**Kick-off: small tethered underwater ROV for inspection**

Harbour, dam and fish-farm owners want to look at walls, piles and nets without sending a diver. They buy single vehicles, and each wants to add an instrument of his own. We'll build about 60 a year to order.

The vehicle works down to 300 m, in fresh and sea water. Sealed housings must stand one and a half times that pressure. It must hold its place against a current of 1 m/s from ahead or 0.5 m/s from the side. It will be pressed stern-first against piles at full thrust.

The operator needs a lit picture from straight down to straight up. He must also be able to take hold of steel pipes of 33.7 to 76.1 mm outside diameter (EN 10255), and carry a 5 kg object. A self-contained customer's instrument weighing up to 3 kg in water must fit without new buoyancy.

Two people lift the vehicle by hand, so it may weigh 55 kg at most. Without its tether it must fit a space of 1,000 x 650 x 500 mm. A damaged propeller must be changed on the quay with one hand tool, without opening a sealed housing.

Our surface unit and tether are fixed. The tether is 10 mm across, with a power pair that also carries the data, and an earth core. It gives 400 V DC at up to 7 A; plan on 1,900 W rated. Crews will haul on it, so its attachment must stand 1,000 N upward or aft.

We want to sell at about €30,000, so parts and labour should stay under €12,000 a vehicle. We are a small plate and machining shop. There is money for one production tool, about €10,000, and two fitters do all the assembly.

---

**What current, depth and crew ask for**

A body 0.55 m wide and 0.39 m high with a drag coefficient of 1.2 meets 0.5 × 1,025 × 0.21 × 1.2 × 1² = 130 N at 1 m/s. Broadside at 0.5 m/s it meets about 50 N. The tether is worse: 10 mm of cable square to 1 m/s takes 6 N a metre. Whatever thrust is left over decides how much cable the vehicle can drag.

Pressure at 300 m is 3.0 MPa, so the housings are sized for 4.5 MPa. The 1,000 N tether pull is about twice the vehicle's weight.

**Five thrusters, four of them toed at 30 degrees**

A 48 V motor of 1.3 N m at 2,000 rpm gives 272 W. Through a 130 mm propeller with a 58 mm hub, an ideal duct needs about 190 W for 115 N, so I plan on 115 N each. That is an estimate until it is tested.

Two thrusters ahead and others sideways would give 230 N forward and leave 100 N for the cable. Four set at 45 degrees give 325 N both ways. Four at 30 degrees give 4 × 115 × cos 30 = 398 N ahead and 230 N sideways. Current from ahead governs, so 30 degrees wins. A fifth thruster hangs under a duct through the float, for heave.

The drive is direct, with a potted stator, water-wetted plastic bushes and no shaft seal. Thrust runs on a bush flange at about 1 MPa. The nozzle is open behind: two M4 screws free tail cone and propeller.

**Floating level without a motor for it**

The vehicle displaces 50 litres, so its mass must come out near 50 kg. Sealed aluminium tubes could carry it. A 140 mm tube with a 9 mm wall lifts only 5.4 kg a metre, though, and 20 kg of lift would need nearly 4 m. A foam block does it in one piece: 6.8 kg at 250 kg/m³ is 27 litres, or 20 kg of lift. This grade crushes at 7 MPa, over twice the working pressure.

The foam sits on top and the steel weights lie at skid level. I estimate the centre of buoyancy 87 mm above the centre of gravity, which holds roll and pitch passively.

Two rails have 14 seats for 0.5 kg weights. Seven are fitted for fresh water, and three more suit sea water. Taking all seven off frees about 3.1 kg in water for the customer's instrument. The rear skid beam is the same piece as the front one, so its four unused M6 threads can carry that instrument, though too far aft to float level.

**Plates that weigh nothing in water**

The side frames, deck and stern guard are HDPE. A 6 mm aluminium side plate would weigh about 10 kg/m² under water; 15 mm HDPE floats slightly, doesn't corrode and takes knocks. Aluminium bars and angles tie the frames together where plastic would bend or creep. The top rails, with pockets in the foam behind them, are the handles.

Astern, a 25 mm HDPE plate spans from a bumper bar to the deck's edge, and the hull's cap lies 6 mm behind it. Full thrust of 398 N on its middle would bend a 15 mm plate 3 to 4 mm, and HDPE creeps under steady thrust, which could close the gap. At 25 mm it is (25/15)³ = 4.6 times as stiff: it bends under 1 mm and stays clear even if creep makes that five times as much.

**Keeping the tether's pull out of the foam**

Foam can't take 1,000 N at a point. Two 20 mm aluminium posts pass through 22 mm holes in it and stand on the rear cross member. The shackle's eye is 112 mm above the deck, so each post sees 500 × 108 = 54 N m just above its foot, or about 71 MPa. Two stringers to the front cross member stop the rear one from rolling.

**Camera and electronics apart, in one tube size**

A forward dome would hide the view straight up or down behind its rim. A clear tube lying across the bow lets the camera turn ±90 degrees, so camera and electronics get separate housings. Both are 140 mm outside with 124 mm seal bores, and share one O-ring size.

At 4.5 MPa the hoop stress is about 42 MPa at the window's 8 mm ends, and 47 MPa in the electronics tube, where the groove for its rear saddle leaves 7 mm of wall. The electronics housing is aluminium because the power converters shed 66 W. A 16 mm aluminium tray leads this into the cap and the water.

A geared servo tilts the camera through a 1:1 belt. Camera and cradle weigh about 0.15 kg. Even 30 mm off the axis they need 0.05 N m, and the servo gives 0.4 N m rated.

**A grip that holds without current**

A servo acting directly on the jaws would need current all the time it holds. An M8 spindle locks itself. With thread friction of 0.15, the gear motor's 1.2 N m gives 1.2 / (0.0036 × 0.23) = 1,450 N, and I rate the rod at 1,200 N after losses.

The links have their least leverage with the jaws shut, 11 mm to each jaw. So 1,000 N at the rod gives 1,000 × 11 / 102 = 108 N at each rubber pad. Two pads carry 49 N if friction exceeds 0.23. At 300 m the water pushes the rod in with 340 N, which the spindle must overcome to open.

The jaws are hollowed. Shut, they leave 30 mm between their rubber bands, so a 33.7 mm pipe is gripped; the tips open past 100 mm for the largest.

**Power, leads and compass**

Two bus converters turn 400 V into 48 V. Each thruster has its own 15 A fuse and driver. Ten ports lie in a ring on the hull's front cap, and plugs of different voltage don't fit each other's sockets. Leads are held by plastic combs and clips under the deck, and no free length can reach a propeller. The compass sits in the camera housing, 0.5 m from the power board.

**One mould, and the rest from plate, bar and tube**

Five nozzles a vehicle make 300 a year of one hollow foil shape. Machining that from solid would eat the cost target, so the single production tool goes there, in glass-filled nylon. The foot and arm seats are moulded in.

Propellers come in two hands and would need two more moulds, so they are printed in nylon, as are the stator bases. HDPE parts are routed, and the cable combs come from the deck's offcuts. Bars are sawn and drilled in jigs. One turned cone serves as nose and tail of every thruster.

**Building it upside down, servicing it from above**

Thrusters, hull, camera and gripper are built on the bench. The first three hang under the deck; the gripper and lamps go on the front skid beam. One side frame goes on, then the lower bars, then the other frame. The stern guard follows, then the float, and the tow bracket on top. With the tether unplugged, eight float screws and two tow screws release the float, and the foot screws of the four level thrusters then lie open.

**Check against the brief**

- 300 m, housings at 1.5 times: to be tested. The acrylic window sees 42 MPa, a lot for a plastic, and the 14 mm camera caps see 1.24 × 4.5 × (62/14)² = 109 MPa, before the local rise at tapped holes. The bought lamps are rated for 300 m only, so they need proof at the higher pressure too.
- Current ahead and abeam: to be tested; 398 N and 230 N are estimates, and two of the four thrusters always run astern for them, where a nozzle gives less. After the body's 130 N, 268 N drags only about 45 m of cable square to 1 m/s; for more, a clump weight has to be worked out.
- Pressing on piles: to be tested. By estimate the 25 mm guard stays clear of the hull's cap under steady thrust, creep included, but a sharp blow can still close the gap. Blows need the test.
- Lit view: met for the camera's travel, ±90 degrees; missed for light, since both lamps point level ahead and leave straight up and straight down dark. A third lamp must point up and a fourth down; with all ports taken and no slack in supply or lift, how they are fed and floated has to be worked out. The gripper, its beam and the front ballast rail also cover the middle of the view down: the gripper must move to one side and both bars aft, while the lamps, with the thrusters close behind them, need seats of their own. How far, and how the vehicle then trims and 5 kg rolls it, has to be worked out.
- Pipes: met by geometry; grip to be tested.
- 5 kg object: grip to be tested, and it pitches the vehicle about 25 degrees nose down. Moving the three front weights aft takes back only 3 × 0.44 × 0.62 = 0.8 of about 2 kg m, so this stays open: clip-on lift at the bow must be designed.
- 3 kg instrument: 3.1 kg of lift is too close to call before weighing, and the extra lamps must bring their own. It must be under 65 mm high to fit between beam and thrusters. On that beam it tips the stern about 9 degrees down (3 × 0.27 − 0.14 = 0.67 kg m), so a mount nearer the middle must be drawn; level trim to be tested. All ports are taken, so it must power itself.
- Mass: not shown. I estimate about 50 kg, but sea ballast adds 1.5 kg, and the extra lamps and their lift must still be added up against 55 kg; to be weighed.
- Size: met, about 910 x 562 x 454 mm of 1,000 x 650 x 500 mm, over jaws, screw heads and upright shackle.
- Propeller change: met, with one 3 mm hex key on two M4 screws, all housings shut.
- Supply: not shown, since these estimates leave no slack, and not met yet with the two extra lamps. Thrusters 1,752 W, lamps 38 W, gripper 36 W, electronics 8 W and converter loss 66 W make 1,900 W. The tilt servo adds up to 12 W while it moves, which the supply's limit of 2,800 W covers. The thrusters' total current must be capped to keep within 1,900 W.
- Tether pull: met for strength, with 71 MPa in posts that yield at 240 MPa or more. I estimate that the posts lean 0.9 mm in 1 mm of clearance, so this is to be tested.
- Cost: not costed. The one mould, printed propellers, routed plate and sawn bar serve it. Parts and labour must be summed against €12,000, and the mould quoted against €10,000.

One more trade-off: only one thruster lifts, with 115 N. Still open: the thrusters carry no anodes and rely on their anodising, though their aluminium touches stainless steel in sea water. Each needs two zincs, one of them on the rotor, which its plastic bushes insulate.

The extra lamps, the cleared view down, the bow lift, the instrument's mount and the thrusters' zincs aren't in the model that follows yet. I won't release it for building before all of them are in it.

design.py (build123d, millimetres) builds the pieces and their assembly, and ends with product, the parts list, where each made piece names the folder of its shop programs. Its other words: bodies: what moves as one, the first standing still; joins: how the copies of a body hold; joints: a tree, each at 0 in the pose drawn; loops: pins that close a linkage; couples: gears, screws, belts and cables; cables: drawn only; order: each copy with the way it comes from, and how far; show: about six seconds of the product at work; slack: loose by nature, but captive; carries: the load of its use; yearly: how many are made in a year; spec: the ratings, loads, sizes and flows of such a product; drives: what moves each axis; tools: tool points with their payload; balances: it walks, flies, swims or balances. Part 1 of 4:

FILE: design.py
"""Tethered inspection ROV: a foam float between two plate frames, five ducted thrusters, a tilting camera and a gripper.
x points forward, y to port, z up; the skids stand on z = 0."""
from collections import namedtuple
from functools import cache
from math import atan2, cos, degrees, hypot, pi, radians, sin, tan

from build123d import *


UP, DOWN, FORE, AFT, PORT, STARBOARD = (0, 0, 1), (0, 0, -1), (1, 0, 0), (-1, 0, 0), (0, 1, 0), (0, -1, 0)
SIDES = (1, -1)  # port, starboard
PITCH = {3: 0.5, 4: 0.7, 5: 0.8, 6: 1, 8: 1.25, 10: 1.5}  # ISO metric coarse
CLEAR = {3: 3.4, 4: 4.5, 5: 5.5, 6: 6.6, 8: 9}  # ISO 273 medium
SINK = {3: 6.72, 4: 8.96, 5: 11.2, 6: 13.44}  # ISO 10642 heads
WASHER = {3: (3.2, 7, 0.5), 4: (4.3, 9, 0.8), 5: (5.3, 10, 1), 6: (6.4, 12, 1.6), 8: (8.4, 16, 1.6)}  # ISO 7089
LEAD_IN, DRAFT, PRESS = 0.5, 0.6, 0.03  # chamfer; degrees in the mould; a dowel's hole is reamed so much under

# A row of like holes. kind: clear, blind, flat (counterbore), ream, ream blind, tap (blind), tap through
Holes = namedtuple("Holes", "kind d depth way spots sink pitch", defaults=(0, 0))


def polar(r, angle):
    return r * cos(radians(angle)), r * sin(radians(angle))


def radial(kind, d, depth, r, z, angles, sink=0):
    """Holes that point at the z axis."""
    return [Holes(kind, d, depth, (*polar(-1, a), 0), [(*polar(r, a), z)], sink) for a in angles]


# ---- Side frames: corners are (x, z, radius)
LENGTH, WIDTH, HEIGHT = 800, 550, 390
SIDE_T, SIDE_EDGE = 15, 3
INNER = WIDTH / 2 - SIDE_T
DUCT_X = -20
SKID_TOP, WAIST_LOW, WAIST_HIGH, RAIL_LOW = 42, 250, 310, 371
TIE_X, TIE_Z, TIE_D, TIE_THREAD = (-120, 98), 46, 10, 12
HUMP_HALF, HUMP_Z = 45, 98
WEB_LOW, WEB_HIGH, WEB_HALF = 112, 72, 10  # the two webs lean in toward the handle
SIDE_OUTLINE = [(-LENGTH / 2, 0, 110), (LENGTH / 2, 0, 130), (LENGTH / 2, HEIGHT, 165), (-LENGTH / 2, HEIGHT, 90)]
SIDE_WINDOWS = [
    [(-368, SKID_TOP, 78), *[c for x in TIE_X for c in ((x - HUMP_HALF, SKID_TOP, 90), (x, HUMP_Z, 8), (x + HUMP_HALF, SKID_TOP, 90))],
     (358, SKID_TOP, 90), (358, WAIST_LOW, 80), (-368, WAIST_LOW, 16)],
    [(-366, WAIST_HIGH, 14), (DUCT_X - WEB_LOW - WEB_HALF, WAIST_HIGH, 40), (DUCT_X - WEB_HIGH - WEB_HALF, RAIL_LOW, 14), (-366, RAIL_LOW, 44)],
    [(DUCT_X - WEB_LOW + WEB_HALF, WAIST_HIGH, 6), (DUCT_X + WEB_LOW - WEB_HALF, WAIST_HIGH, 6), (DUCT_X + WEB_HIGH - WEB_HALF, RAIL_LOW, 25),
     (DUCT_X - WEB_HIGH + WEB_HALF, RAIL_LOW, 25)],
    [(DUCT_X + WEB_LOW + WEB_HALF, WAIST_HIGH, 40), (364, WAIST_HIGH, 6), (294, RAIL_LOW, 130), (DUCT_X + WEB_HIGH + WEB_HALF, RAIL_LOW, 14)]]
STATION_PITCH, STATION_Z = 166, 273
STATIONS = [DUCT_X + k * STATION_PITCH for k in range(-2, 3)]
MEMBER_X, BRACKET_X = STATIONS[1::2], STATIONS[::2]

# ---- Lower cross members
BEAM_X, BEAM_Z, BEAM_W, BEAM_H, BEAM_SCREW = 269, 25, 40, 20, 11
BALLAST_X, BALLAST_Z, BALLAST_W, BALLAST_T = 310, 28, 40, 10
BALLAST_EDGE = 0.5  # the flat bar is round-edged, and both mouths of each seat are broken as much
WEIGHT_L, WEIGHT_H, WEIGHT_PITCH = 64, 25, 66  # 0.5 kg each
WEIGHT_SEATS = [k * WEIGHT_PITCH for k in range(-3, 4)]
WEIGHTS_FITTED = (WEIGHT_SEATS[2:5], WEIGHT_SEATS[1:5])  # front, rear: within a degree of level, and 1 kg light in fresh water; sea water takes three more
BUMPER_X, BUMPER_Z, BUMPER_D = -371, 66, 30
GUARD_X = BUMPER_X - BUMPER_D / 2  # the stern guard's inner face: it lies on the bumper bar and on the deck's rear edge
GUARD_T, GUARD_W, GUARD_LOW, GUARD_HIGH, GUARD_R, GUARD_SCREW_Y, GUARD_SEAT = 25, 140, 50, 304, 12, 50, 15
CLEAT_W, CLEAT_H, CLEAT_T, CLEAT_Z = 62, 50, 12, 33
CLEAT_SCREWS = [(x, z) for x in (-22, 22) for z in (18, 38)]
ANODE_Y = 205
ZINC_D, ZINC_T, ZINC_TAP = 20, 6, 7.5  # each housing is insulated by its plastic mounts, and has small anodes of its own

# ---- Deck and its brackets
DECK_Z, DECK_T, DECK_REAR, DECK_FRONT = 288, 12, GUARD_X, 362
DECK_TOP = DECK_Z + DECK_T
DECK_NOTCH_X, DECK_NOTCH_HALF = 180, 85
MEMBER_W, MEMBER_H, MEMBER_SCREW_Y = 25, 30, (-225, -85, 85, 225)
STRINGER_Y, STRINGER_W = 170, 15  # two bars between the cross members take the moment of the tether's pull
STRINGER_L = MEMBER_X[1] - MEMBER_X[0] - MEMBER_W
BRACKET_LEG, BRACKET_T, BRACKET_L, BRACKET_SCREW, BRACKET_REACH = 35, 5, 60, 21, 22
COMB_X, COMB_T, COMB_FOOT, COMB_SCREW = (-50, 30, 100), DECK_T, 8, 26
LANE_Y, LANE_PITCH, LEAD_D, LEAD_NECK, LEAD_GRIP = 118, 18, 7, 5.6, 0.2  # a keyhole is 0.2 under its lead, which can't slide in it
LANE_TOP, LANE_HIGH, LANE_LOW, LANE_BOTTOM = LANE_LEVELS = 247, 210, 156, 140
WHIP_HOLE, WHIP_HOLE_D = (-150, 0), 36
CLIP_TAB, CLIP_REACH, CLIP_R = 2.5, 10, 5
HEAVE_CLIP, REAR_CLIP_Y = (-130, -32), 140  # P-clips: under the deck for the heave thruster's lead, under the rear cross member for the rear thrusters'

# ---- Float
FLOAT_T, FLOAT_HALF = 92, INNER - 0.5
FLOAT_TOP = DECK_TOP + FLOAT_T
NOSE_X, NOSE_R, TAIL_X, TAIL_R = 272, 110, -305, 80
CROWN_Y, CROWN_DROP = 190, 12
DUCT_D, DUCT_EDGE = 168, 6
NOTCH_X, NOTCH_R, NOTCH_EDGE = 191, 86, 10
GRIP_HALF, GRIP_Y, GRIP_R, GRIP_FLOOR = 62, 227, 18, 338  # finger pockets behind the top rails
SOCKET_AT, SOCKET_D, SOCKET_FLOOR = (-135, 195), 88, 362  # for a beacon
RECESS_D, RECESS_FLOOR = 40, 376
WASHER_POSTS = [(x, s * y) for x, y in ((-220, 168), (MEMBER_X[1], 143)) for s in SIDES]
CAP_POSTS = [(x, s * 170) for x in (-315, 265) for s in SIDES]
EDGE_SEATS = [(DUCT_X + x, -240) for x in (-197, -88, 88, 197)]
EDGE_SEAT_D, EDGE_SEAT_FLOOR, BOND_INSERT_D, BOND_INSERT_L = 26, 376, 14, 20
POST_D, POST_HOLE, TOW_POST_D, TOW_POST_HOLE, POST_TAP = 16, 17, 20, 22, 22
POST_FOOT_D, POST_FOOT_T, POST_FOOT_ROOM = 28, 4, (30, 5)  # a post's foot lies on the deck, in a recess of the float
KEY_L, KEY_W, KEY_R, KEY_PLAY = 24, 14, 4, 0.2  # its key passes through the deck: the post can't turn, and its screw tightens metal on metal
WIDE_WASHER = (8.4, 24, 2)  # DIN 9021
FLOAT_CAP_D, FLOAT_CAP_H, FLOAT_CAP_SEAT = 38, 12, 5
WHIP_SLOT = (-228, -150, 24)  # from, to, width
TOW_X, TOW_Y, TOW_T = MEMBER_X[0], 32, 8
TOW_OUTLINE = [(-12, -60, 8), (62, 0, 5), (-12, 60, 8)]
LUG_FROM, LUG_TO, LUG_T, LUG_H, LUG_EYE = -12, 16, 14, 32, (2, 20)
SHACKLE_RISE = 20

# ---- Thruster: z runs with the jet, the foot points to +x
THRUSTER_Z, THRUSTER_TOE, HEAVE_Z = 178, 30, 240
THRUSTER_SPOTS = [(200, 170), (200, -170), *CAP_POSTS[:2]]
PROP_D, PROP_PITCH, PROP_BLADES, TIP_GAP, BLADE_Z = 130, 120, 3, 1.5, 6
BLADE_SECTIONS, BLADE_EDGE = [(25.5, 42, 7), (39, 50, 5.6), (52, 57, 4.2), (66, 62, 2.8)], 0.9  # radius, chord, thickness
NOZZLE_HALF, NOZZLE_R, THROAT_R = 38, 78, PROP_D / 2 + TIP_GAP
NOZZLE_WALL, NOZZLE_LIP, SKIRT_END, RIB_ANGLES = 3.2, 4, -8, (70, 110, 160, 200, 250, 290)
BELL_MOUTH, THROAT = (THROAT_R + 0.5, -18), (THROAT_R, 26)
FOOT_X, FOOT_SIDE, FOOT_SCREW = 86, 40, 14
FOOT_SCREWS = [(a * FOOT_SCREW, b * FOOT_SCREW) for a in SIDES for b in SIDES]
FOOT_POCKETS = [(17, -25, 17.5), (36, -8.5, 8.5), (36, -32, -19.5)]  # width, from, to
POD_D, ARM_ANGLES, ARM_R, ARM_Z, ARM_CHORD, ARM_T, ARM_PAD = 58, (45, 135, 225, 315), 73, -28, 16, 7, 12
WEB_FRONT, WEB_BACK, POD_SCREW_R = -24, -18, 16
DRIVER_FRONT, DRIVER_LEAD_Z, CONE_SEAT, OGIVE_R, TIP_R = -56, -43, -62, 40, 18
TUBE_FLANGE_D, TUBE_FLANGE_Z, TUBE_D, TUBE_END, BUSH_D = 44, -12, 16, 17, 10
STATOR_D, STATOR_Z, STATOR_L = 41, -9, 25
TAIL_AT, TAIL_D = polar(15.5, 45), 4.4  # the stator's three-core tail
PHASE_D, PHASE_WAY, PHASE_END = 10, 10.4, -44  # the wet-mate plug that is moulded on it: the driver is pushed onto it, and lifts off with the nose cone's two screws
PHASE_PIN_R, PHASE_PIN_D, PHASE_PIN_L = 2.6, 2, 7
FLUSH_D, FLUSH_ANGLES = 7, (60, 120, 240, 300)  # water enters at the hub's mouth, passes magnets and thrust bush, and is flung out through bell and hub
DRAIN_D, DRAIN_ANGLES = 5, (135, 225, 315)  # from the collar's pocket into the motor
RING_D, RING_BORE, RING_Z = 50, 42, -10
BELL_BOSS_Z, BELL_SPIGOT_Z, BELL_FLANGE_Z, BELL_END, BELL_BORE = 19.2, 20, 23, 28, 8
THRUST_WASHER = (8, 16, 1)  # on the bell's boss; it runs on the rear bush's flange
SHAFT_D, SHAFT_FRONT, SHAFT_FLAT, COLLAR_Z = 7.96, -34, 3.5, -33.2  # 0.4 of end float
BUSH_BORE, BUSH_PRESS = 8.12, 0.06  # pressed in, the bore closes to 8.06 and leaves the shaft 0.1 of play
SHAFT_SEAT_Z, SHAFT_HEAD_Z, SHAFT_HEAD_D = 19.5, 25.8, 11  # the head, shut in under the propeller, takes the thrust astern
HUB_FRONT, HUB_END = -16, 32
SPACER_D, SPACER_BORE, SPACER_H = 56, WIDE_WASHER[1] + 2, DECK_Z - THRUSTER_Z - FOOT_X
HEAVE_LEGS, HEAVE_T, HEAVE_L, HEAVE_SCREW = (70, 50), 6, 60, (19, 32)

# ---- Pressure housings: 124 bores with O-rings 118 x 3.5
HOUSING_D, HOUSING_BORE, SPIGOT_D, SPIGOT_BORE = 140, 124, 123.9, 106
GROOVE_D, GROOVE_W = 118.3, 4.8
HULL_X, HULL_Z, HULL_L, HULL_STOCK_BORE, HULL_SEAT = -162, 183, 212, 122, 32
HULL_FLANGE, HULL_SPIGOT, HULL_FLOOR, HULL_GROOVES = 6, 30, 11, (12, 20)
HULL_SCREW_Z, HULL_SCREW_ANGLES, HULL_MOUTH = 5.5, range(18, 360, 72), (125.5, 8.5)  # the wider mouth lets the O-rings past the screw holes
HULL_FLANGE_D, JACK_R, REAR_ZINC_Y = 146, 66.5, 30  # two M5 screws, driven against the tube's end, push a cap out
BOND_WASHER_RISE = 0.57  # toothed washers under the hull's screws earth the tube and the rear cap
PORT_R, PORT_NAMES = 45, ("depth", "front port", "rear port", "port lamp", "camera", "gripper", "starboard lamp", "rear starboard", "front starboard", "heave")
PORTS = {name: polar(PORT_R, 72 - 36 * k) for k, name in enumerate(PORT_NAMES)}  # y, z from the axis; one ring, so that fingers reach each plug from inside and outside
WHIP_PORT, VENT_PORT, WHIP_D = (0, 20), (0, -5), 10
# Nose, number of contacts, their circle's radius and their size: no plug enters a socket of another voltage
CONTACTS = {"thruster": (14, 4, 3.5, 2), "accessory": (14, 3, 2.2, 1.6), "camera": (14, 8, 5, 1), "tether": (16, 3, 4.5, 2.4)}
NOSE_FROM, NOSE_TO, PLUG_TAIL, WHIP_GLAND, SPLICE_TAIL = 10, 20, 44, 24, 16
MOULDED_IN = 18  # a plug is moulded over so much of its cable
SADDLE_X, SADDLE_T, SADDLE_HALF, SADDLE_SCREW, SADDLE_TOP_SCREW, STRAP_BAND, STRAP_EAR, CLAMP_GAP = (-222, -350), 20, 92, 82, 55, 12, 40, 1
HULL_WAIST_D, HULL_WAIST_L = 138, SADDLE_T + 0.6  # saddles and straps lie in two waists, so the hull can't slide along
HULL_WAISTS = [HULL_X - x - HULL_WAIST_L / 2 for x in SADDLE_X]
TRAY_Z, TRAY_T, TRAY_W, TRAY_L, TRAY_FLANGE, TRAY_SCREW = -26, 16, 90, 184, 31, (18, 24)
TRAY_FOOT, TRAY_NECK_W, TRAY_NECK_L = 12, 56, 22  # the foot stands inside the ring of ports, and wires pass on both sides of the neck
TRAY_OUTLINE = [(x, s * width / 2, r) for s in SIDES for x, width, r in ((0, TRAY_NECK_W, 0), (-TRAY_NECK_L, TRAY_NECK_W, 8.5), (-TRAY_NECK_L, TRAY_W, 2), (-TRAY_L, TRAY_W, 2))[::s]]
EARTH_AT, LEAK_AT = (24, 12), (0, -47)  # on the connector cap's floor
BOARD_X, BOARD_L, BOARD_W, BOARD_T, BOARD_LIFT, BOARD_GAP = -84, 100, 90, 1.6, 8, 30
XT30_RISE, XH_RISE, VH_RISE = 27, 16, 22  # over a board: the mated plug, and the bend of its wires
SUPPLY_PADS, SUPPLY_WIRES = [(-41, s * 20) for s in SIDES], 4.4  # a pair of pads for each bus converter
BOARD_HOLES = [(a * 45, b * 40) for a in SIDES for b in SIDES]
BUS_CONVERTERS, BUS_CONVERTER, BUS_SCREW = [(-80, 19), (-80, -19)], (111, 35.5, 9.4), 51
AUX_AT, AUX_CONVERTER, AUX_SCREW = (-162, 0), (37, 58, 12.7), 24
MODEM_AT, MODEM, MODEM_SCREW = (-162, 0), (40, 36, 12.7), 15
TRAY_WAYS, TRAY_WAY_D = [(-150, 36), (-150, -36), (-166, -36)], 12
POWER_PLUGS = {"rear port": (42, 28), "front port": (42, 14), "heave": (42, 0), "front starboard": (42, -14), "rear starboard": (42, -28), "auxiliary": (-41, 0)}
CONTROL_PLUGS = {"port lamp": (43, 29), "camera": (43, 12), "depth": (43, -8), "gripper": (32, -20), "starboard lamp": (43, -27), "supply": (-43, -20), "modem": (-43, 11), "leak": (-43, -7)}
BUS_PLUGS = {unit: (32, 28 - 9 * k) for k, unit in enumerate(list(POWER_PLUGS)[:5])}

# ---- Camera housing: x forward, y up, z inward from the port cap's floor
CAMERA_X, CAMERA_Z, WINDOW_L = 258, 292, 136
CAMERA_FLANGE, CAMERA_SPIGOT, CAMERA_GROOVES, CAMERA_PORT, CAMERA_ZINC = 14, 20, (2.5, 10.5), (0, -45), (30, -47)
CAMERA_HALF = WINDOW_L / 2 + CAMERA_FLANGE
CAMERA_LEG, CAMERA_BRACKET_L, CAMERA_SCREW, CAMERA_DECK_SCREW = 30, 66, (14, 18), (24, 18)
CHASSIS_Z, CHASSIS_T, CHASSIS_R, CHASSIS_FLAT, CHASSIS_POSTS = 18, 12, 50, -40, [(32, 0), (-8, 34), (-8, -34)]
SERVO_AXIS, SERVO_AT, SERVO = (-30, 11), (-30, 1), (20, 40)
SERVO_SCREWS = [(SERVO_AT[0] + a * 5, SERVO_AT[1] + b * 24) for a in SIDES for b in SIDES]
TILT_BEARING, BEARING_FLANGE, TILT_SEAT_Z = (6, 13, 5), (15, 1.1), 20  # two flanged bearings F686, one from each face of the chassis: they hold the shaft both ways
FLANGE_ROOM_D, FLANGE_GAP, SEAT_LEAD_IN = 17, 0.3, 0.3  # the second bearing stops on the first, its flange just short of the chassis, so the shaft's screw can't load the balls
PULLEY_D, PULLEY_Z, BELT_W, BELT_T = 18.6, 31, 6, 1.2  # GT2, 30 teeth
TILT_FLANGE_Z, TILT_FLANGE_D, CRADLE_Z, CRADLE_T, CRADLE_SCREW = 43.5, 22, 48, 4, 7.5
STOP_PINS, STOP_PIN_D, STOP_PIN_L = [polar(20, s * 103.5) for s in SIDES], 4, 28
CAMERA_SIDE, CAMERA_SCREWS_X, TILT_RANGE = 32, (-10, 10), 90
COMPASS_X, COMPASS_W, COMPASS_L, COMPASS_PLUG = CHASSIS_POSTS[1][0], 28, 80, (0, -22)  # on the starboard cap, 0.5 m from the power board and 0.15 m from any thruster's lead
COMPASS_HOLES = [(0, y) for _, y in CHASSIS_POSTS[1:]]

# ---- Lamps: on the front skid beam, toed in to light the jaws
LAMP_Y, LAMP_Z, LAMP_TOE, LAMP_D, LAMP_L, LAMP_FACE = 130, 85, 20, 50, 100, 66
LAMP_FOOT = LAMP_Z - BEAM_Z - BEAM_H / 2
LAMP_CLAMP_T, LAMP_BAND, LAMP_EAR, LAMP_EAR_HALF, LAMP_SLIT, LAMP_SCREW = 20, 6, 44, 12, 3, 37

# ---- Gripper: z forward from the rear of the head's flange
GRIPPER_X, GRIPPER_Z = 356, 92
BARREL_D, BARREL_STOCK_BORE, BARREL_BORE, BARREL_L, BARREL_SEAT, BARREL_MOUTH = 50, 38, 42, 265, 26, (43, 9)
WAIST_D, WAIST_L = 49, BEAM_W + 0.6  # lies in the rest, and keeps the tube from being pulled out of its clamps
WAIST_Z = BEAM_X - WAIST_L / 2 - GRIPPER_X + BARREL_L
PLUG_D, PLUG_L, PLUG_GROOVE, SMALL_GROOVE_W, BARREL_SCREW_Z, BARREL_SCREW_ANGLES = 41.9, 24, (38.7, 15), 2.7, 6, (90, 210, 330)
HEAD_D, HEAD_FLANGE, EAR_END, EAR_HALF, EAR_T, END_FLANGE = 62, 12, 37, 8, 15.8, 8
HEAD_BREAK = 0.3  # on the front rim of the flange; the ears stand just inside it
END_PORT, END_ZINC = (0, -10), (0, 13)
PIVOT_Z, PIVOT_Y, LINK_PIN = 29, 22, (30, 14)
ROD_D, ROD_BORE, ROD_GROOVE_D, ROD_GROOVES, WIPER = 11.94, 12, 15.2, (-18, -8), (18, 4)
ROD_TIP, ROD_FLAT_Z, TONGUE_T, ROD_STUD, ROD_RELIEF, STROKE = 36, 22, 5, 12.5, 2.5, 14
ROD_NECK, ROD_CONE = 10.5, (17, 20)  # the tongue passes the seals untouched, and a cone of 13 degrees opens them
BUFFER_D, BUFFER_T = 20, 8  # wide open, the nut meets the head through this ring, so the thread can't wedge
NUT_FRONT, NUT_REAR, NUT_D, NUT_FLANGE = -PLUG_L - STROKE - BUFFER_T, -85, 20, (37, 8)
SPINDLE_D, SPINDLE_LEAD, SPINDLE_TIP, SPINDLE_HEAD, SPINDLE_SET_Z = 8, 1.25, -61, (15, -130, -111), -124  # M8: it locks itself, so the grip holds without current
BLOCK_D, BLOCK_FRONT, BLOCK_WEB, BLOCK_REAR, BLOCK_PLAY = 41.9, -100, -106, -134, 0.2  # held between the distance tube and a shoulder of the gripper's tube
GUIDE_R, GUIDE_D, GUIDE_L, GUIDE_SEAT, GUIDE_POCKET = 14, 6, 100, 11, 15  # the pins end 2 short of the floors in the block
THRUST_T, LOCK_NUT_T = 5, 4
SPINDLE_THREAD_END = BLOCK_FRONT + THRUST_T - 1
MOTOR_L, MOTOR_PILOT, MOTOR_SCREWS = 72, 20, [polar(13, a) for a in (45, 135, 225, 315)]
WIRE_ROOM = BARREL_L - PLUG_L + BLOCK_REAR - MOTOR_L  # between the end cap and the motor
MOTOR_LOOP = [polar(13.5, 112.5 - 45 * k) for k in range(13)]  # the motor's wires lie in a turn and a half, so the cap comes 80 clear of the tube and is unplugged
MOTOR_SOCKET, MOTOR_PLUG, MOTOR_PLUG_Z, MOTOR_PLUG_GRIP = (8, 6, 10), (6.4, 4.4, 9), 5, 0.2  # the socket's wall springs over the plug's friction latch
LINK_L, LINK_W, LINK_T, LINK_PLAY = hypot(*LINK_PIN), 13, 2.5, 0.2  # a pair to each jaw, one on either side of the tongue
LINK_PIN_SEAT, LINK_PIN_D, KNURL_D, KNURL_L = 8, 7.98, 8.1, 6.5  # the knurl bites into one cheek of the jaw, and ends 1.6 short of the nearest link
JAW_H, JAW_HALF, JAW_TIP, JAW_SLOT, JAW_SLOT_END, JAW_EDGE, JAW_FACE = 32, 31, 108, 16.2, 46, 4, 2
BAND_FROM, BAND_TO, BAND_T, BAND_GRIP, JAW_NECK = 58, 84, 2, 0.4, 17
JAW_HEEL, JAW_HOOK = 32, 95  # the hollow between them closes round pipes of 33 to 76 (EN 10255)
JAW_OUTLINE = [(-9, JAW_FACE, 10), (JAW_HEEL, JAW_FACE, 5), (BAND_FROM - 2, JAW_NECK, 5.5), (BAND_TO + 4, JAW_NECK, 5.5), (JAW_HOOK, JAW_FACE, 4.5),
               (JAW_TIP, JAW_FACE, 4.5), (JAW_TIP, JAW_HALF, 12), (-9, JAW_HALF, 6)]
PAD_T, PAD_FROM, PAD_TO, PAD_FACE, PAD_BACK, PAD_PIN, ROPE_X = 12, 86, 112, 0.2, 26, (99, 15), 102  # the rubber stands 1.8 proud of the jaw's face
PAD_OUTLINE = [(JAW_HOOK - 3, PAD_FACE, 1), (ROPE_X - 3, PAD_FACE, 0), (ROPE_X, PAD_FACE + 2, 0.5), (ROPE_X + 3, PAD_FACE, 0), (PAD_TO, PAD_FACE, 2), (PAD_TO, PAD_BACK, 6),
               (PAD_FROM, PAD_BACK, 1), (PAD_FROM, JAW_NECK - 5, 3)]
REST_HALF, REST_SCREW, REST_CLAMP_T, REST_BAND, REST_EAR = 47, (12, 38), 15, 8, 15

# ---- Turned outlines: (diameter, z), from one end to the other
FLOAT_CAP_OUT = [(FLOAT_CAP_D - 1, 0), (FLOAT_CAP_D, LEAD_IN), (FLOAT_CAP_D, FLOAT_CAP_H - 1.5), (FLOAT_CAP_D - 3, FLOAT_CAP_H)]
FLOAT_CAP_IN = [(8.5, 0), (8.5, FLOAT_CAP_SEAT), (17, FLOAT_CAP_SEAT), (17, FLOAT_CAP_H - LEAD_IN), (18, FLOAT_CAP_H)]


def shaft(d, z0, z1, ends=(LEAD_IN, LEAD_IN)):
    """A diameter from z0 up to z1, with a chamfer at each end that is given one; negative chamfers open a bore."""
    low, high = ends
    return [*([(d - 2 * low, z0)] if low else []), (d, z0 + abs(low)), (d, z1 - abs(high)), *([(d - 2 * high, z1)] if high else [])]


BOTH_MOUTHS = (-LEAD_IN, -LEAD_IN)
FLOAT_POST_OUT, TOW_POST_OUT = ([*shaft(POST_FOOT_D, 0, POST_FOOT_T, (0, LEAD_IN)), *shaft(d, POST_FOOT_T, top - DECK_TOP, (0, 1))] for d, top in ((POST_D, RECESS_FLOOR), (TOW_POST_D, FLOAT_TOP)))
LINK_PIN_OUT = [*shaft(KNURL_D, 0, KNURL_L, (LEAD_IN, 0)), *shaft(LINK_PIN_D, KNURL_L, JAW_H, (0, LEAD_IN))]
SPACER_OUT, SPACER_IN = shaft(SPACER_D, 0, SPACER_H, (1, 1)), shaft(SPACER_BORE, 0, SPACER_H, BOTH_MOUTHS)
CONE_TIP = DRIVER_FRONT - (OGIVE_R - TIP_R) * cos(radians(30)) - TIP_R
CONE_OUT = [(0, CONE_TIP), (TIP_R, DRIVER_FRONT - OGIVE_R * cos(radians(30)), TIP_R), (POD_D, DRIVER_FRONT, OGIVE_R)]  # two arcs
BEARING_TUBE_OUT = [*shaft(TUBE_D - 0.2, WEB_FRONT, WEB_BACK, (LEAD_IN, 0)), *shaft(TUBE_FLANGE_D, WEB_BACK, TUBE_FLANGE_Z), *shaft(20, TUBE_FLANGE_Z, STATOR_Z, (0, 0)),
                    *shaft(TUBE_D - 0.05, STATOR_Z, TUBE_END, (0, LEAD_IN))]  # 0.05 for the stator's bond
BEARING_TUBE_IN = shaft(BUSH_D, WEB_FRONT, TUBE_END, BOTH_MOUTHS)
BELL_OUT = [*shaft(THRUST_WASHER[1], BELL_BOSS_Z, BELL_SPIGOT_Z, (0.3, 0)), *shaft(RING_BORE - 0.05, BELL_SPIGOT_Z, BELL_FLANGE_Z, (LEAD_IN, 0)), *shaft(RING_D, BELL_FLANGE_Z, BELL_END, (0, LEAD_IN))]
BELL_IN = [*shaft(BELL_BORE, BELL_BOSS_Z, SHAFT_HEAD_Z, (-0.3, -0.3)), *shaft(SHAFT_HEAD_D + 0.5, SHAFT_HEAD_Z, BELL_END, (0, -0.3))]
ROTOR_SHAFT_OUT = [*shaft(SHAFT_D, SHAFT_FRONT, SHAFT_SEAT_Z, (LEAD_IN, 0)), *shaft(BELL_BORE + PRESS, SHAFT_SEAT_Z, SHAFT_HEAD_Z, (0, 0)), *shaft(SHAFT_HEAD_D, SHAFT_HEAD_Z, BELL_END - 0.2, (0, LEAD_IN))]


def spigot_step(mouth, d):
    """What fills a tube's wider mouth, from the flange on."""
    wide, deep = mouth
    return [(wide - 0.1, 0), (wide - 0.1, deep - 0.5), (d, deep + 0.5)]


def cap_out(d, flange, spigot, root):
    return [*shaft(d, -flange, 0, (1.5, LEAD_IN)), *root, (SPIGOT_D, spigot - 3), (SPIGOT_D - 1.6, spigot)]


def cap_in(floor, spigot):
    return shaft(SPIGOT_BORE, floor, spigot, (0, -1))


def sealing_bore(bore, stock_bore, seats, length, mouth=None):
    """Both ends are bored for O-rings, with a lead-in of 20 degrees or less; the middle stays as drawn."""
    lead_in = [*shaft(mouth[0], 0, mouth[1], (-0.3, 0)), (bore, mouth[1] + 2)] if mouth else [(bore + 1.8, 0), (bore, 2.5)]
    near, far = ([*lead_in, (bore, seat), (stock_bore, seat)] for seat in seats)
    return [*near, *[(d, length - z) for d, z in far[::-1]]]


HULL_CAP_OUT, HULL_CAP_IN = cap_out(HULL_FLANGE_D, HULL_FLANGE, HULL_SPIGOT, spigot_step(HULL_MOUTH, SPIGOT_D)), cap_in(HULL_FLOOR, HULL_SPIGOT)
CAMERA_CAP_OUT, CAMERA_CAP_IN = cap_out(HOUSING_D, CAMERA_FLANGE, CAMERA_SPIGOT, [(SPIGOT_D, 0)]), cap_in(0, CAMERA_SPIGOT)
HULL_TUBE_OUT, HULL_TUBE_IN = shaft(HOUSING_D, 0, HULL_L), sealing_bore(HOUSING_BORE, HULL_STOCK_BORE, [HULL_SEAT] * 2, HULL_L, HULL_MOUTH)
WINDOW_OUT, WINDOW_IN = shaft(HOUSING_D, 0, WINDOW_L), sealing_bore(HOUSING_BORE, HULL_STOCK_BORE, [CAMERA_SPIGOT + 2] * 2, WINDOW_L)
BARREL_OUT = shaft(BARREL_D, 0, BARREL_L)
BARREL_IN = sealing_bore(BARREL_BORE, BARREL_STOCK_BORE, (BARREL_SEAT, BLOCK_PLAY - BLOCK_REAR), BARREL_L, BARREL_MOUTH)
TILT_SHAFT_OUT = [*shaft(TILT_BEARING[0], TILT_SEAT_Z + 0.2, TILT_FLANGE_Z, (0.3, 0)), *shaft(TILT_FLANGE_D, TILT_FLANGE_Z, CRADLE_Z, (0.3, 0.3)), *shaft(6, CRADLE_Z, CRADLE_Z + 3, (0, LEAD_IN))]
PLUG_OUT = [(PLUG_D - 1.4, -PLUG_L), (PLUG_D, -PLUG_L + 2), *[(d, -z) for d, z in spigot_step(BARREL_MOUTH, PLUG_D)[::-1]]]
HEAD_OUT = [*PLUG_OUT, *shaft(HEAD_D, 0, HEAD_FLANGE, (3, HEAD_BREAK)), (HEAD_D - 2 * HEAD_BREAK, EAR_END)]
HEAD_IN = [*shaft(ROD_BORE, -PLUG_L, HEAD_FLANGE - WIPER[1], (-1, 0)), *shaft(WIPER[0], HEAD_FLANGE - WIPER[1], EAR_END, (0, 0))]
END_CAP_OUT = [*PLUG_OUT, *shaft(BARREL_D, 0, END_FLANGE, (LEAD_IN, 1.5))]
BLOCK_OUT = shaft(BLOCK_D, BLOCK_REAR, BLOCK_FRONT, (0.6, 0.6))
BLOCK_IN = [*shaft(MOTOR_PILOT + 0.05, BLOCK_REAR, BLOCK_WEB - 3, (-LEAD_IN, 0)), *shaft(16.1, BLOCK_WEB - 3, BLOCK_WEB, (-0.3, 0)), *shaft(SPINDLE_D + 0.1, BLOCK_WEB, BLOCK_FRONT, (0, 0))]
DISTANCE_OUT, DISTANCE_IN = shaft(BLOCK_D, BLOCK_FRONT, -PLUG_L, (0.3, 0.3)), shaft(BARREL_STOCK_BORE, BLOCK_FRONT, -PLUG_L, (0, 0))
SPINDLE_OUT = [*shaft(*SPINDLE_HEAD), *shaft(SPINDLE_D, SPINDLE_HEAD[2], SPINDLE_TIP, (0, 1))]
NUT_OUT = [*shaft(NUT_FLANGE[0], NUT_REAR, NUT_REAR + NUT_FLANGE[1]), *shaft(NUT_D, NUT_REAR + NUT_FLANGE[1], NUT_FRONT, (0, LEAD_IN))]
ROD_OUT = [*shaft(SPINDLE_D, NUT_FRONT - ROD_STUD, NUT_FRONT - ROD_RELIEF, (1, 0)), *shaft(6.2, NUT_FRONT - ROD_RELIEF, NUT_FRONT, (0, 0)), *shaft(ROD_D, NUT_FRONT, ROD_CONE[0], (LEAD_IN, 0)),
           *shaft(ROD_NECK, ROD_CONE[1], ROD_TIP, (0, 1))]

# ---- Where the units stand
THRUSTER_NAMES = ("front port", "front starboard", "rear port", "rear starboard", "heave")
JET_ANGLES = (-THRUSTER_TOE, THRUSTER_TOE, 180 + THRUSTER_TOE, 180 - THRUSTER_TOE)
THRUSTERS = [*[Plane((x, y, THRUSTER_Z), UP, (*polar(1, a), 0)).location for (x, y), a in zip(THRUSTER_SPOTS, JET_ANGLES)], Plane((DUCT_X, 0, HEAVE_Z), FORE, DOWN).location]
RIGHT_HANDED, LEFT_HANDED = (0, 3, 4), (1, 2)
HULL = Plane((HULL_X, 0, HULL_Z), STARBOARD, AFT).location
HULL_REAR = Plane((HULL_X - HULL_L, 0, HULL_Z), PORT, FORE).location
TRAY = Pos(HULL_X - HULL_FLOOR, 0, HULL_Z + TRAY_Z)
CAMERA_CAPS = [Plane((CAMERA_X, s * WINDOW_L / 2, CAMERA_Z), (s, 0, 0), (0, -s, 0)).location for s in SIDES]
CAMERA = CAMERA_CAPS[0]
GRIPPER = Plane((GRIPPER_X, 0, GRIPPER_Z), PORT, FORE).location
GRIPPER_REAR = GRIPPER * Pos(0, 0, -BARREL_L) * Rot(0, 180, 0)
JAWS = [Pos(GRIPPER_X + PIVOT_Z, 0, GRIPPER_Z) * Rot(turn, 0, 0) for turn in (0, 180)]


def spot(place, x=0, y=0, z=0):
    return tuple(round(v, 4) for v in (place * Pos(x, y, z)).position)


def heading(place, way=UP):
    return tuple(round(v, 6) for v in (place * Pos(*way)).position - place.position)


FOOT_SPOTS = [spot(place, FOOT_X, y, z)[:2] for place in THRUSTERS[:4] for y, z in FOOT_SCREWS]
BRACKET_SPOTS = [(x + k * BRACKET_SCREW, s * (INNER - BRACKET_REACH)) for x in BRACKET_X for s in SIDES for k in SIDES]
CAMERA_SPOTS = [(CAMERA_X + k * CAMERA_DECK_SCREW[0], s * (CAMERA_HALF + CAMERA_DECK_SCREW[1])) for s in SIDES for k in SIDES]
HEAVE_SPOTS = [(DUCT_X + FOOT_X + HEAVE_SCREW[1], s * HEAVE_SCREW[0]) for s in SIDES]
MEMBER_SPOTS = [(x, y) for x in MEMBER_X for y in MEMBER_SCREW_Y]
SADDLE_SPOTS = [(x, s * SADDLE_TOP_SCREW) for x in SADDLE_X for s in SIDES]
COMB_SPOTS = [(x, s * LANE_Y + k * COMB_SCREW) for x in COMB_X for s in SIDES for k in SIDES]
CLIP_SPOT = (HEAVE_CLIP[0] - CLIP_REACH, HEAVE_CLIP[1])
TOW_POSTS = [(TOW_X, s * TOW_Y) for s in SIDES]
POST_TURNS = dict(zip(THRUSTER_SPOTS[2:], JET_ANGLES[2:]))  # over a thruster, the key lies between the screws of its foot
POSTS = {p: Pos(*p) * Rot(0, 0, POST_TURNS.get(p, 0)) for p in WASHER_POSTS + CAP_POSTS + TOW_POSTS}
GUARD_TOP_SPOTS, GUARD_LOW_SPOTS = ([(s * GUARD_SCREW_Y, z) for s in SIDES] for z in (DECK_Z + DECK_T / 2, BUMPER_Z))
SIDE_M8 = [*[(x, STATION_Z) for x in STATIONS], (BUMPER_X, BUMPER_Z)]
SIDE_M6 = [(k * BEAM_X + j * BEAM_SCREW, BEAM_Z) for k in SIDES for j in SIDES]
SIDE_M5 = [(x + dx, z) for x in TIE_X for dx, z in CLEAT_SCREWS] + [(k * BALLAST_X + j * BEAM_SCREW, BALLAST_Z) for k in SIDES for j in SIDES]
REST_SPOTS = [(k * REST_SCREW[0], s * REST_SCREW[1]) for k in SIDES for s in SIDES]
BUS_SPOTS = [(x + k * BUS_SCREW, y) for x, y in BUS_CONVERTERS for k in SIDES]
AUX_SPOTS = [(AUX_AT[0], AUX_AT[1] + s * AUX_SCREW) for s in SIDES]
MODEM_SPOTS = [(MODEM_AT[0] + k * MODEM_SCREW, MODEM_AT[1] + k * 12) for k in SIDES]
BOARD_SPOTS = [(BOARD_X + x, y) for x, y in BOARD_HOLES]


def level(z, spots):
    return [(x, y, z) for x, y in spots]


def zinc_holes(way, z, spots):
    return [Holes("tap", 4, ZINC_TAP, way, level(z, spots))]


def both_ends(d, depth, offsets=(0,)):
    """Tapped holes in both ends of a bar that spans the frames."""
    return [Holes("tap", d, depth, (0, -s, 0), [(x, s * INNER, 0) for x in offsets]) for s in SIDES]


def angle_holes(d, length_spots, drop, deck_screw):
    """An angle's holes: those of the hanging leg, then the two of the leg under the deck."""
    return lambda t: [Holes("clear", CLEAR[d], t, UP, [(x, y, 0) for x in length_spots for y in drop]),
                      Holes("clear", CLEAR[6], t, PORT, [(k * deck_screw[0], 0, deck_screw[1]) for k in SIDES])]


# ---- Holes
SIDE_HOLES = [Holes("clear", CLEAR[d], SIDE_T, DOWN, level(SIDE_T, spots)) for d, spots in ((8, SIDE_M8), (6, SIDE_M6), (5, SIDE_M5))]
DECK_HOLES = [Holes("clear", CLEAR[6], DECK_T, DOWN, level(DECK_T, BRACKET_SPOTS + CAMERA_SPOTS + HEAVE_SPOTS + MEMBER_SPOTS + SADDLE_SPOTS), SINK[6]),
              Holes("clear", CLEAR[5], DECK_T, DOWN, level(DECK_T, FOOT_SPOTS), SINK[5]),
              Holes("clear", 2.7, DECK_T, DOWN, level(DECK_T, [*COMB_SPOTS, CLIP_SPOT]))]
DECK_EDGE_HOLES = [Holes("blind", 3.8, 25, FORE, [(DECK_REAR, y, z - DECK_Z) for y, z in GUARD_TOP_SPOTS])]
GUARD_HOLES = [Holes("flat", 10, GUARD_SEAT, DOWN, level(GUARD_T, GUARD_TOP_SPOTS)), Holes("clear", CLEAR[5], GUARD_T, DOWN, level(GUARD_T, GUARD_TOP_SPOTS)),
               Holes("clear", CLEAR[6], GUARD_T, DOWN, level(GUARD_T, GUARD_LOW_SPOTS), SINK[6])]
MEMBER_HOLES = [*both_ends(8, 22), Holes("tap", 6, 16, DOWN, [(0, y, MEMBER_H / 2) for y in MEMBER_SCREW_Y]),
                Holes("clear", CLEAR[8], MEMBER_H, DOWN, [(0, s * y, MEMBER_H / 2) for y in (TOW_Y, WASHER_POSTS[2][1]) for s in SIDES]),
                Holes("clear", CLEAR[8], MEMBER_W, AFT, [(MEMBER_W / 2, s * STRINGER_Y, 0) for s in SIDES]),
                Holes("tap", 4, 10, UP, [(0, s * (REAR_CLIP_Y - CLIP_REACH), -MEMBER_H / 2) for s in SIDES])]
COMB_HOLES = [Holes("clear", 4, COMB_FOOT, DOWN, [(0, s * COMB_SCREW, 0) for s in SIDES])]
STRINGER_HOLES = [Holes("tap", 8, 22, (-s, 0, 0), [(s * STRINGER_L / 2, 0, 0)]) for s in SIDES]
BEAM_HOLES = [*both_ends(6, 16, (-BEAM_SCREW, BEAM_SCREW)), Holes("tap through", 6, BEAM_H, DOWN, level(BEAM_H / 2, [*REST_SPOTS, (0, ANODE_Y)])),
              Holes("clear", CLEAR[8], BEAM_H, DOWN, [(0, s * LAMP_Y, BEAM_H / 2) for s in SIDES])]
BAR_HOLES = [*both_ends(8, 22), Holes("tap", 6, 18, FORE, [(-BUMPER_D / 2, y, 0) for y, _ in GUARD_LOW_SPOTS])]
RAIL_HOLES = [*both_ends(5, 12, (-BEAM_SCREW, BEAM_SCREW)),
              *[Holes("clear", CLEAR[8], BALLAST_T, (0, 0, -s), [(0, y, s * BALLAST_T / 2) for y in WEIGHT_SEATS], CLEAR[8] + 2 * BALLAST_EDGE) for s in SIDES]]
WEIGHT_HOLES = [Holes("tap", 8, 17, UP, [(0, 0, -WEIGHT_H / 2)])]
CLEAT_HOLES = [Holes("tap through", 5, CLEAT_T, DOWN, [(x, z - CLEAT_Z, CLEAT_T / 2) for x, z in CLEAT_SCREWS]),
               Holes("tap through", TIE_D, CLEAT_T, DOWN, [(0, TIE_Z - CLEAT_Z, CLEAT_T / 2)])]
BRACKET_HOLES = angle_holes(8, [0], [DECK_Z - STATION_Z], (BRACKET_SCREW, BRACKET_REACH))(BRACKET_T)
CAMERA_BRACKET_HOLES = angle_holes(5, [-CAMERA_SCREW[0], CAMERA_SCREW[0]], [CAMERA_SCREW[1]], CAMERA_DECK_SCREW)(BRACKET_T)
HEAVE_HOLES = angle_holes(5, [-FOOT_SCREW, FOOT_SCREW], [DECK_Z - HEAVE_Z + k * FOOT_SCREW for k in SIDES], HEAVE_SCREW)(HEAVE_T)
TOW_HOLES = [Holes("clear", CLEAR[8], TOW_T, DOWN, [(0, s * TOW_Y, TOW_T) for s in SIDES])]
LUG_HOLES = [Holes("clear", 8.5, LUG_T, PORT, [(LUG_EYE[0], -LUG_T / 2, LUG_EYE[1])])]
SPACER_HOLES = [Holes("clear", CLEAR[5], SPACER_H, DOWN, level(SPACER_H, FOOT_SCREWS))]
BEARING_TUBE_HOLES = [Holes("tap through", 4, TUBE_FLANGE_Z - WEB_BACK, UP, level(WEB_BACK, [polar(POD_SCREW_R, a) for a in (0, 90, 180, 270)])),
                      Holes("clear", PHASE_WAY, TUBE_FLANGE_Z - WEB_BACK, UP, level(WEB_BACK, [TAIL_AT])),
                      Holes("clear", DRAIN_D, TUBE_FLANGE_Z - WEB_BACK, UP, level(WEB_BACK, [polar(POD_SCREW_R, a) for a in DRAIN_ANGLES]))]
NOZZLE_HOLES = radial("clear", CLEAR[3], 8, NOZZLE_R, ARM_Z, ARM_ANGLES, SINK[3])
ARM_HOLES = radial("blind", 4, 8, ARM_R - 0.2, ARM_Z, ARM_ANGLES)  # for inserts
CONE_HOLES = [Holes(kind, d, depth, UP, [(s * POD_SCREW_R, 0, CONE_TIP) for s in SIDES]) for kind, d, depth in (("flat", 8, CONE_SEAT - CONE_TIP), ("clear", CLEAR[4], DRIVER_FRONT - CONE_TIP))]
BELL_HOLES = [Holes("tap through", 4, BELL_END - BELL_SPIGOT_Z, DOWN, [(s * POD_SCREW_R, 0, BELL_END) for s in SIDES]),
              Holes("clear", FLUSH_D, BELL_END - BELL_SPIGOT_Z, DOWN, level(BELL_END, [polar(POD_SCREW_R, a) for a in FLUSH_ANGLES]))]
HULL_CAP_HOLES = [*radial("tap", 4, 10, HULL_MOUTH[0] / 2, HULL_SCREW_Z, HULL_SCREW_ANGLES), Holes("tap through", 5, HULL_FLANGE, UP, [(s * JACK_R, 0, -HULL_FLANGE) for s in SIDES])]
REAR_ZINC_HOLES = zinc_holes(UP, -HULL_FLANGE, [(s * REAR_ZINC_Y, 0) for s in SIDES])
PORT_HOLES = [Holes("tap through", d, HULL_FLANGE + HULL_FLOOR, UP, [(-y, z, -HULL_FLANGE) for y, z in spots], 0, 1.5)
              for d, spots in ((12, list(PORTS.values())[1:]), (10, [PORTS["depth"], VENT_PORT]), (16, [WHIP_PORT]))]  # M12 x 1.5 bulkhead connectors, M10 and M16 x 1.5 fittings
FLOOR_HOLES = [Holes("tap", 5, 10, DOWN, [(s * TRAY_SCREW[0], TRAY_Z + TRAY_SCREW[1], HULL_FLOOR) for s in SIDES]), Holes("tap", 4, 9.5, DOWN, [(*EARTH_AT, HULL_FLOOR)])]
HULL_TUBE_HOLES = [h for z in (HULL_SCREW_Z, HULL_L - HULL_SCREW_Z) for h in radial("clear", CLEAR[4], 9, HOUSING_D / 2, z, HULL_SCREW_ANGLES, SINK[4])]
SADDLE_HOLES = [Holes("tap", 6, 20, STARBOARD, [(s * SADDLE_TOP_SCREW, DECK_Z - HULL_Z, SADDLE_T / 2) for s in SIDES]),
                Holes("tap", 6, 22, PORT, [(s * SADDLE_SCREW, CLAMP_GAP, SADDLE_T / 2) for s in SIDES])]
STRAP_HOLES = [Holes("clear", CLEAR[6], STRAP_EAR - CLAMP_GAP, PORT, [(s * SADDLE_SCREW, CLAMP_GAP, SADDLE_T / 2) for s in SIDES])]
TRAY_HOLES = [Holes("tap", 3, 9, DOWN, level(TRAY_T, MODEM_SPOTS + BOARD_SPOTS)), Holes("clear", TRAY_WAY_D, TRAY_T, DOWN, level(TRAY_T, TRAY_WAYS)),
              Holes("tap", 3, 9, UP, level(0, BUS_SPOTS + AUX_SPOTS)),
              Holes("clear", CLEAR[5], TRAY_FOOT, AFT, [*[(0, s * TRAY_SCREW[0], TRAY_SCREW[1]) for s in SIDES], (0, VENT_PORT[0], VENT_PORT[1] - TRAY_Z)])]  # two screws, and the vent's way
CAMERA_CAP_HOLES = [Holes("tap through", 10, CAMERA_FLANGE, UP, level(-CAMERA_FLANGE, [CAMERA_PORT])),
                    Holes("tap", 5, 8, UP, [(k * CAMERA_SCREW[0], DECK_Z - CAMERA_SCREW[1] - CAMERA_Z, -CAMERA_FLANGE) for k in SIDES]),
                    *zinc_holes(UP, -CAMERA_FLANGE, [CAMERA_ZINC]), Holes("tap", 3, 7, DOWN, level(0, CHASSIS_POSTS))]
CHASSIS_HOLES = [Holes("clear", CLEAR[3], CHASSIS_T, DOWN, level(CHASSIS_T, CHASSIS_POSTS)), Holes("tap through", 3, CHASSIS_T, DOWN, level(CHASSIS_T, SERVO_SCREWS)),
                 Holes("ream", STOP_PIN_D - PRESS, CHASSIS_T, DOWN, level(CHASSIS_T, STOP_PINS))]

TILT_SHAFT_HOLES = [Holes("tap", 3, 8, UP, [(0, 0, TILT_SEAT_Z + 0.2)]), Holes("tap through", 3, CRADLE_Z - TILT_FLANGE_Z, DOWN, [(k * CRADLE_SCREW, 0, CRADLE_Z) for k in SIDES])]
LAMP_CLAMP_HOLES = [Holes("tap", 8, 17, AFT, [(LAMP_FOOT, 0, LAMP_CLAMP_T / 2)]),
                    Holes("clear", CLEAR[5], LAMP_EAR_HALF, FORE, [(-LAMP_EAR_HALF, -LAMP_SCREW, LAMP_CLAMP_T / 2)]),
                    Holes("tap through", 5, LAMP_EAR_HALF - LAMP_SLIT / 2, AFT, [(LAMP_EAR_HALF, -LAMP_SCREW, LAMP_CLAMP_T / 2)])]
PLUG_HOLES = radial("tap", 4, 8, BARREL_MOUTH[0] / 2, -BARREL_SCREW_Z, BARREL_SCREW_ANGLES)
HEAD_HOLES = [*PLUG_HOLES, Holes("ream blind", GUIDE_D - PRESS, GUIDE_SEAT, UP, [(s * GUIDE_R, 0, -PLUG_L) for s in SIDES]), Holes("ream", 6, EAR_T, PORT, [(s * PIVOT_Y, -EAR_T / 2, PIVOT_Z) for s in SIDES])]
END_CAP_HOLES = [Holes("clear", 8.5, END_FLANGE + PLUG_L, DOWN, [(*END_PORT, END_FLANGE)]), Holes("tap", 10, 20, DOWN, [(*END_PORT, END_FLANGE)]), *zinc_holes(DOWN, END_FLANGE, [END_ZINC])]
BARREL_HOLES = [h for z in (BARREL_SCREW_Z, BARREL_L - BARREL_SCREW_Z) for h in radial("clear", CLEAR[4], 5, BARREL_D / 2, z, BARREL_SCREW_ANGLES, SINK[4])]
BLOCK_HOLES = [Holes("clear", CLEAR[3], BLOCK_FRONT - BLOCK_REAR, UP, level(BLOCK_REAR, MOTOR_SCREWS)),
               Holes("flat", GUIDE_D + 0.1, GUIDE_POCKET, DOWN, [(s * GUIDE_R, 0, BLOCK_FRONT) for s in SIDES])]
BLOCK_KEY_HOLES = radial("clear", 5, 12, BLOCK_D / 2, SPINDLE_SET_Z, [90])
SPINDLE_BORE = [Holes("ream blind", 6, 13, UP, [(0, 0, SPINDLE_HEAD[1])])]
SPINDLE_HOLES = radial("tap through", 4, 5.5, SPINDLE_HEAD[0] / 2, SPINDLE_SET_Z, [90])
NUT_THREAD = [Holes("tap through", SPINDLE_D, NUT_FRONT - NUT_REAR, UP, [(0, 0, NUT_REAR)])]
NUT_HOLES = [Holes("clear", GUIDE_D + 0.2, NUT_FLANGE[1], UP, [(s * GUIDE_R, 0, NUT_REAR) for s in SIDES])]
ROD_HOLES = [Holes("ream", 6, TONGUE_T, STARBOARD, [(0, TONGUE_T / 2, PIVOT_Z)])]
LINK_HOLES = [Holes("ream", pin + 0.05, LINK_T, DOWN, [(x, 0, LINK_T)]) for x, pin in ((0, 6), (LINK_L, LINK_PIN_SEAT))]
JAW_HOLES = [Holes("ream", 6.1, JAW_H, DOWN, [(0, PIVOT_Y, JAW_H / 2)]), Holes("ream", 6, JAW_H, DOWN, level(JAW_H / 2, [PAD_PIN])),
             Holes("ream", LINK_PIN_SEAT, JAW_H, DOWN, level(JAW_H / 2, [LINK_PIN]))]
PAD_HOLES = [Holes("clear", 6, PAD_T, DOWN, [(*PAD_PIN, PAD_T)])]
REST_HOLES = [Holes("clear", CLEAR[6], GRIPPER_Z - BEAM_Z - BEAM_H / 2 - CLAMP_GAP, PORT, [(y, CLAMP_GAP, BEAM_W / 2 + x) for x, y in REST_SPOTS])]
REST_CLAMP_HOLES = [Holes("clear", CLEAR[6], REST_EAR - CLAMP_GAP, PORT, [(s * REST_SCREW[1], CLAMP_GAP, REST_CLAMP_T / 2) for s in SIDES])]

ON_FLOOR, HANGING = (Align.CENTER, Align.CENTER, Align.MIN), (Align.CENTER, Align.CENTER, Align.MAX)


def core(h):
    """Diameter and depth of the drill that goes before a tap or a blind reamer."""
    pitch = h.pitch or PITCH.get(h.d, 0)
    if h.kind.startswith("ream"):
        return round((h.d - 0.17) * 20) / 20, h.depth + 1
    return round(h.d - pitch + 0.001, 1), h.depth + 2 * pitch


def cut_holes(table):
    for h in table:
        with Locations(*[Plane(at, z_dir=-Vector(h.way)) for at in h.spots]):
            if h.sink:
                CounterSinkHole(h.d / 2, h.sink / 2, h.depth, 90)
            else:
                Cylinder(h.d / 2, h.depth, align=HANGING, mode=Mode.SUBTRACT)
            if h.kind in ("tap", "ream blind"):
                Cylinder(core(h)[0] / 2, core(h)[1], align=HANGING, mode=Mode.SUBTRACT)


def rounded_outline(corners, plane=Plane.XY):
    with BuildSketch(plane) as sketch:
        Polygon(*[c[:2] for c in corners], align=None)
        for x, y, r in corners:
            if r:
                fillet(sketch.vertices().sort_by_distance((x, y, 0))[0], r)
    return sketch.sketch


def half_section(outside, inside=()):
    """What is revolved for a turned piece; a bore that starts above the lower end is blind."""
    low, high = outside[0][1], outside[-1][1]
    way_back = list(inside[::-1]) or [(0, high)]
    if way_back[-1][1] > low:
        way_back += [(0, way_back[-1][1]), (0, low)][way_back[-1][0] == 0:]
    with BuildSketch(Plane.XZ) as sketch:
        Polygon(*[(d / 2, z) for d, z in [*outside, *way_back]], align=None)
    return sketch.sketch


def ring_section(d0, d1, z, width):
    return half_section([(d1, z), (d1, z + width)], [(d0, z), (d0, z + width)])


def angle_section(down, along, t):
    return rounded_outline([(0, 0, 0), (down, 0, 0), (down, t, 0), (t, t, 0), (t, along, 0), (0, along, 0)], Plane.YZ)


def saddle_outline(d, half, height):
    with BuildSketch() as sketch:
        with Locations((0, CLAMP_GAP)):
            Rectangle(2 * half, height - CLAMP_GAP, align=(Align.CENTER, Align.MIN))
        Circle(d / 2, mode=Mode.SUBTRACT)
    return sketch.sketch


def strap_outline(d, band, half, ear):
    with BuildSketch() as sketch:
        Circle(d / 2 + band)
        Rectangle(2 * half, 2 * ear)
        fillet([v for v in sketch.vertices() if abs(v.Y - ear) < 0.01 and abs(v.X) < half - 1], 4.5)
        Circle(d / 2, mode=Mode.SUBTRACT)
        with Locations((0, CLAMP_GAP)):
            Rectangle(4 * half, 2 * half, align=(Align.CENTER, Align.MAX), mode=Mode.SUBTRACT)
    return sketch.sketch


# ================ Frame and float
def make_side_frame():
    with BuildPart() as frame:
        extrude(rounded_outline(SIDE_OUTLINE), SIDE_T, UP)
        for window in SIDE_WINDOWS:
            extrude(rounded_outline(window), SIDE_T, UP, mode=Mode.SUBTRACT)
        fillet([e for z in (0, -1) for e in frame.edges().group_by(Axis.Z)[z]], SIDE_EDGE)
        cut_holes(SIDE_HOLES)
    return frame.part


DECK_OUTLINE = [(DECK_REAR, -INNER, 4), (DECK_FRONT, -INNER, 4), (DECK_FRONT, -DECK_NOTCH_HALF, 20), (DECK_NOTCH_X, -DECK_NOTCH_HALF, 10), (DECK_NOTCH_X, DECK_NOTCH_HALF, 10),
                (DECK_FRONT, DECK_NOTCH_HALF, 20), (DECK_FRONT, INNER, 4), (DECK_REAR, INNER, 4)]


def key_outline(play=0):
    with BuildSketch() as sketch:
        RectangleRounded(KEY_L + play, KEY_W + play, KEY_R + play / 2)
    return sketch.sketch


def make_deck():
    with BuildPart() as deck:
        extrude(rounded_outline(DECK_OUTLINE), DECK_T, UP)
        with Locations((DUCT_X, 0)):
            Hole(DUCT_D / 2)
        with Locations(WHIP_HOLE):
            Hole(WHIP_HOLE_D / 2)
        with BuildSketch():
            with Locations(*POSTS.values()):
                add(key_outline(KEY_PLAY))
        extrude(amount=DECK_T, mode=Mode.SUBTRACT)
        cut_holes(DECK_HOLES + DECK_EDGE_HOLES)
    return deck.part


def float_section(x, low):
    """Across the float: flat in the middle, falling toward both frames."""
    with BuildSketch(Plane.YZ.offset(x)) as sketch:
        with BuildLine():
            Line((-CROWN_Y, FLOAT_TOP), (CROWN_Y, FLOAT_TOP))
            for s in SIDES:
                TangentArc((s * CROWN_Y, FLOAT_TOP), (s * FLOAT_HALF, FLOAT_TOP - CROWN_DROP), tangent=(s, 0))
            Polyline((FLOAT_HALF, FLOAT_TOP - CROWN_DROP), (FLOAT_HALF, low), (-FLOAT_HALF, low), (-FLOAT_HALF, FLOAT_TOP - CROWN_DROP))
        make_face()
    return sketch.sketch
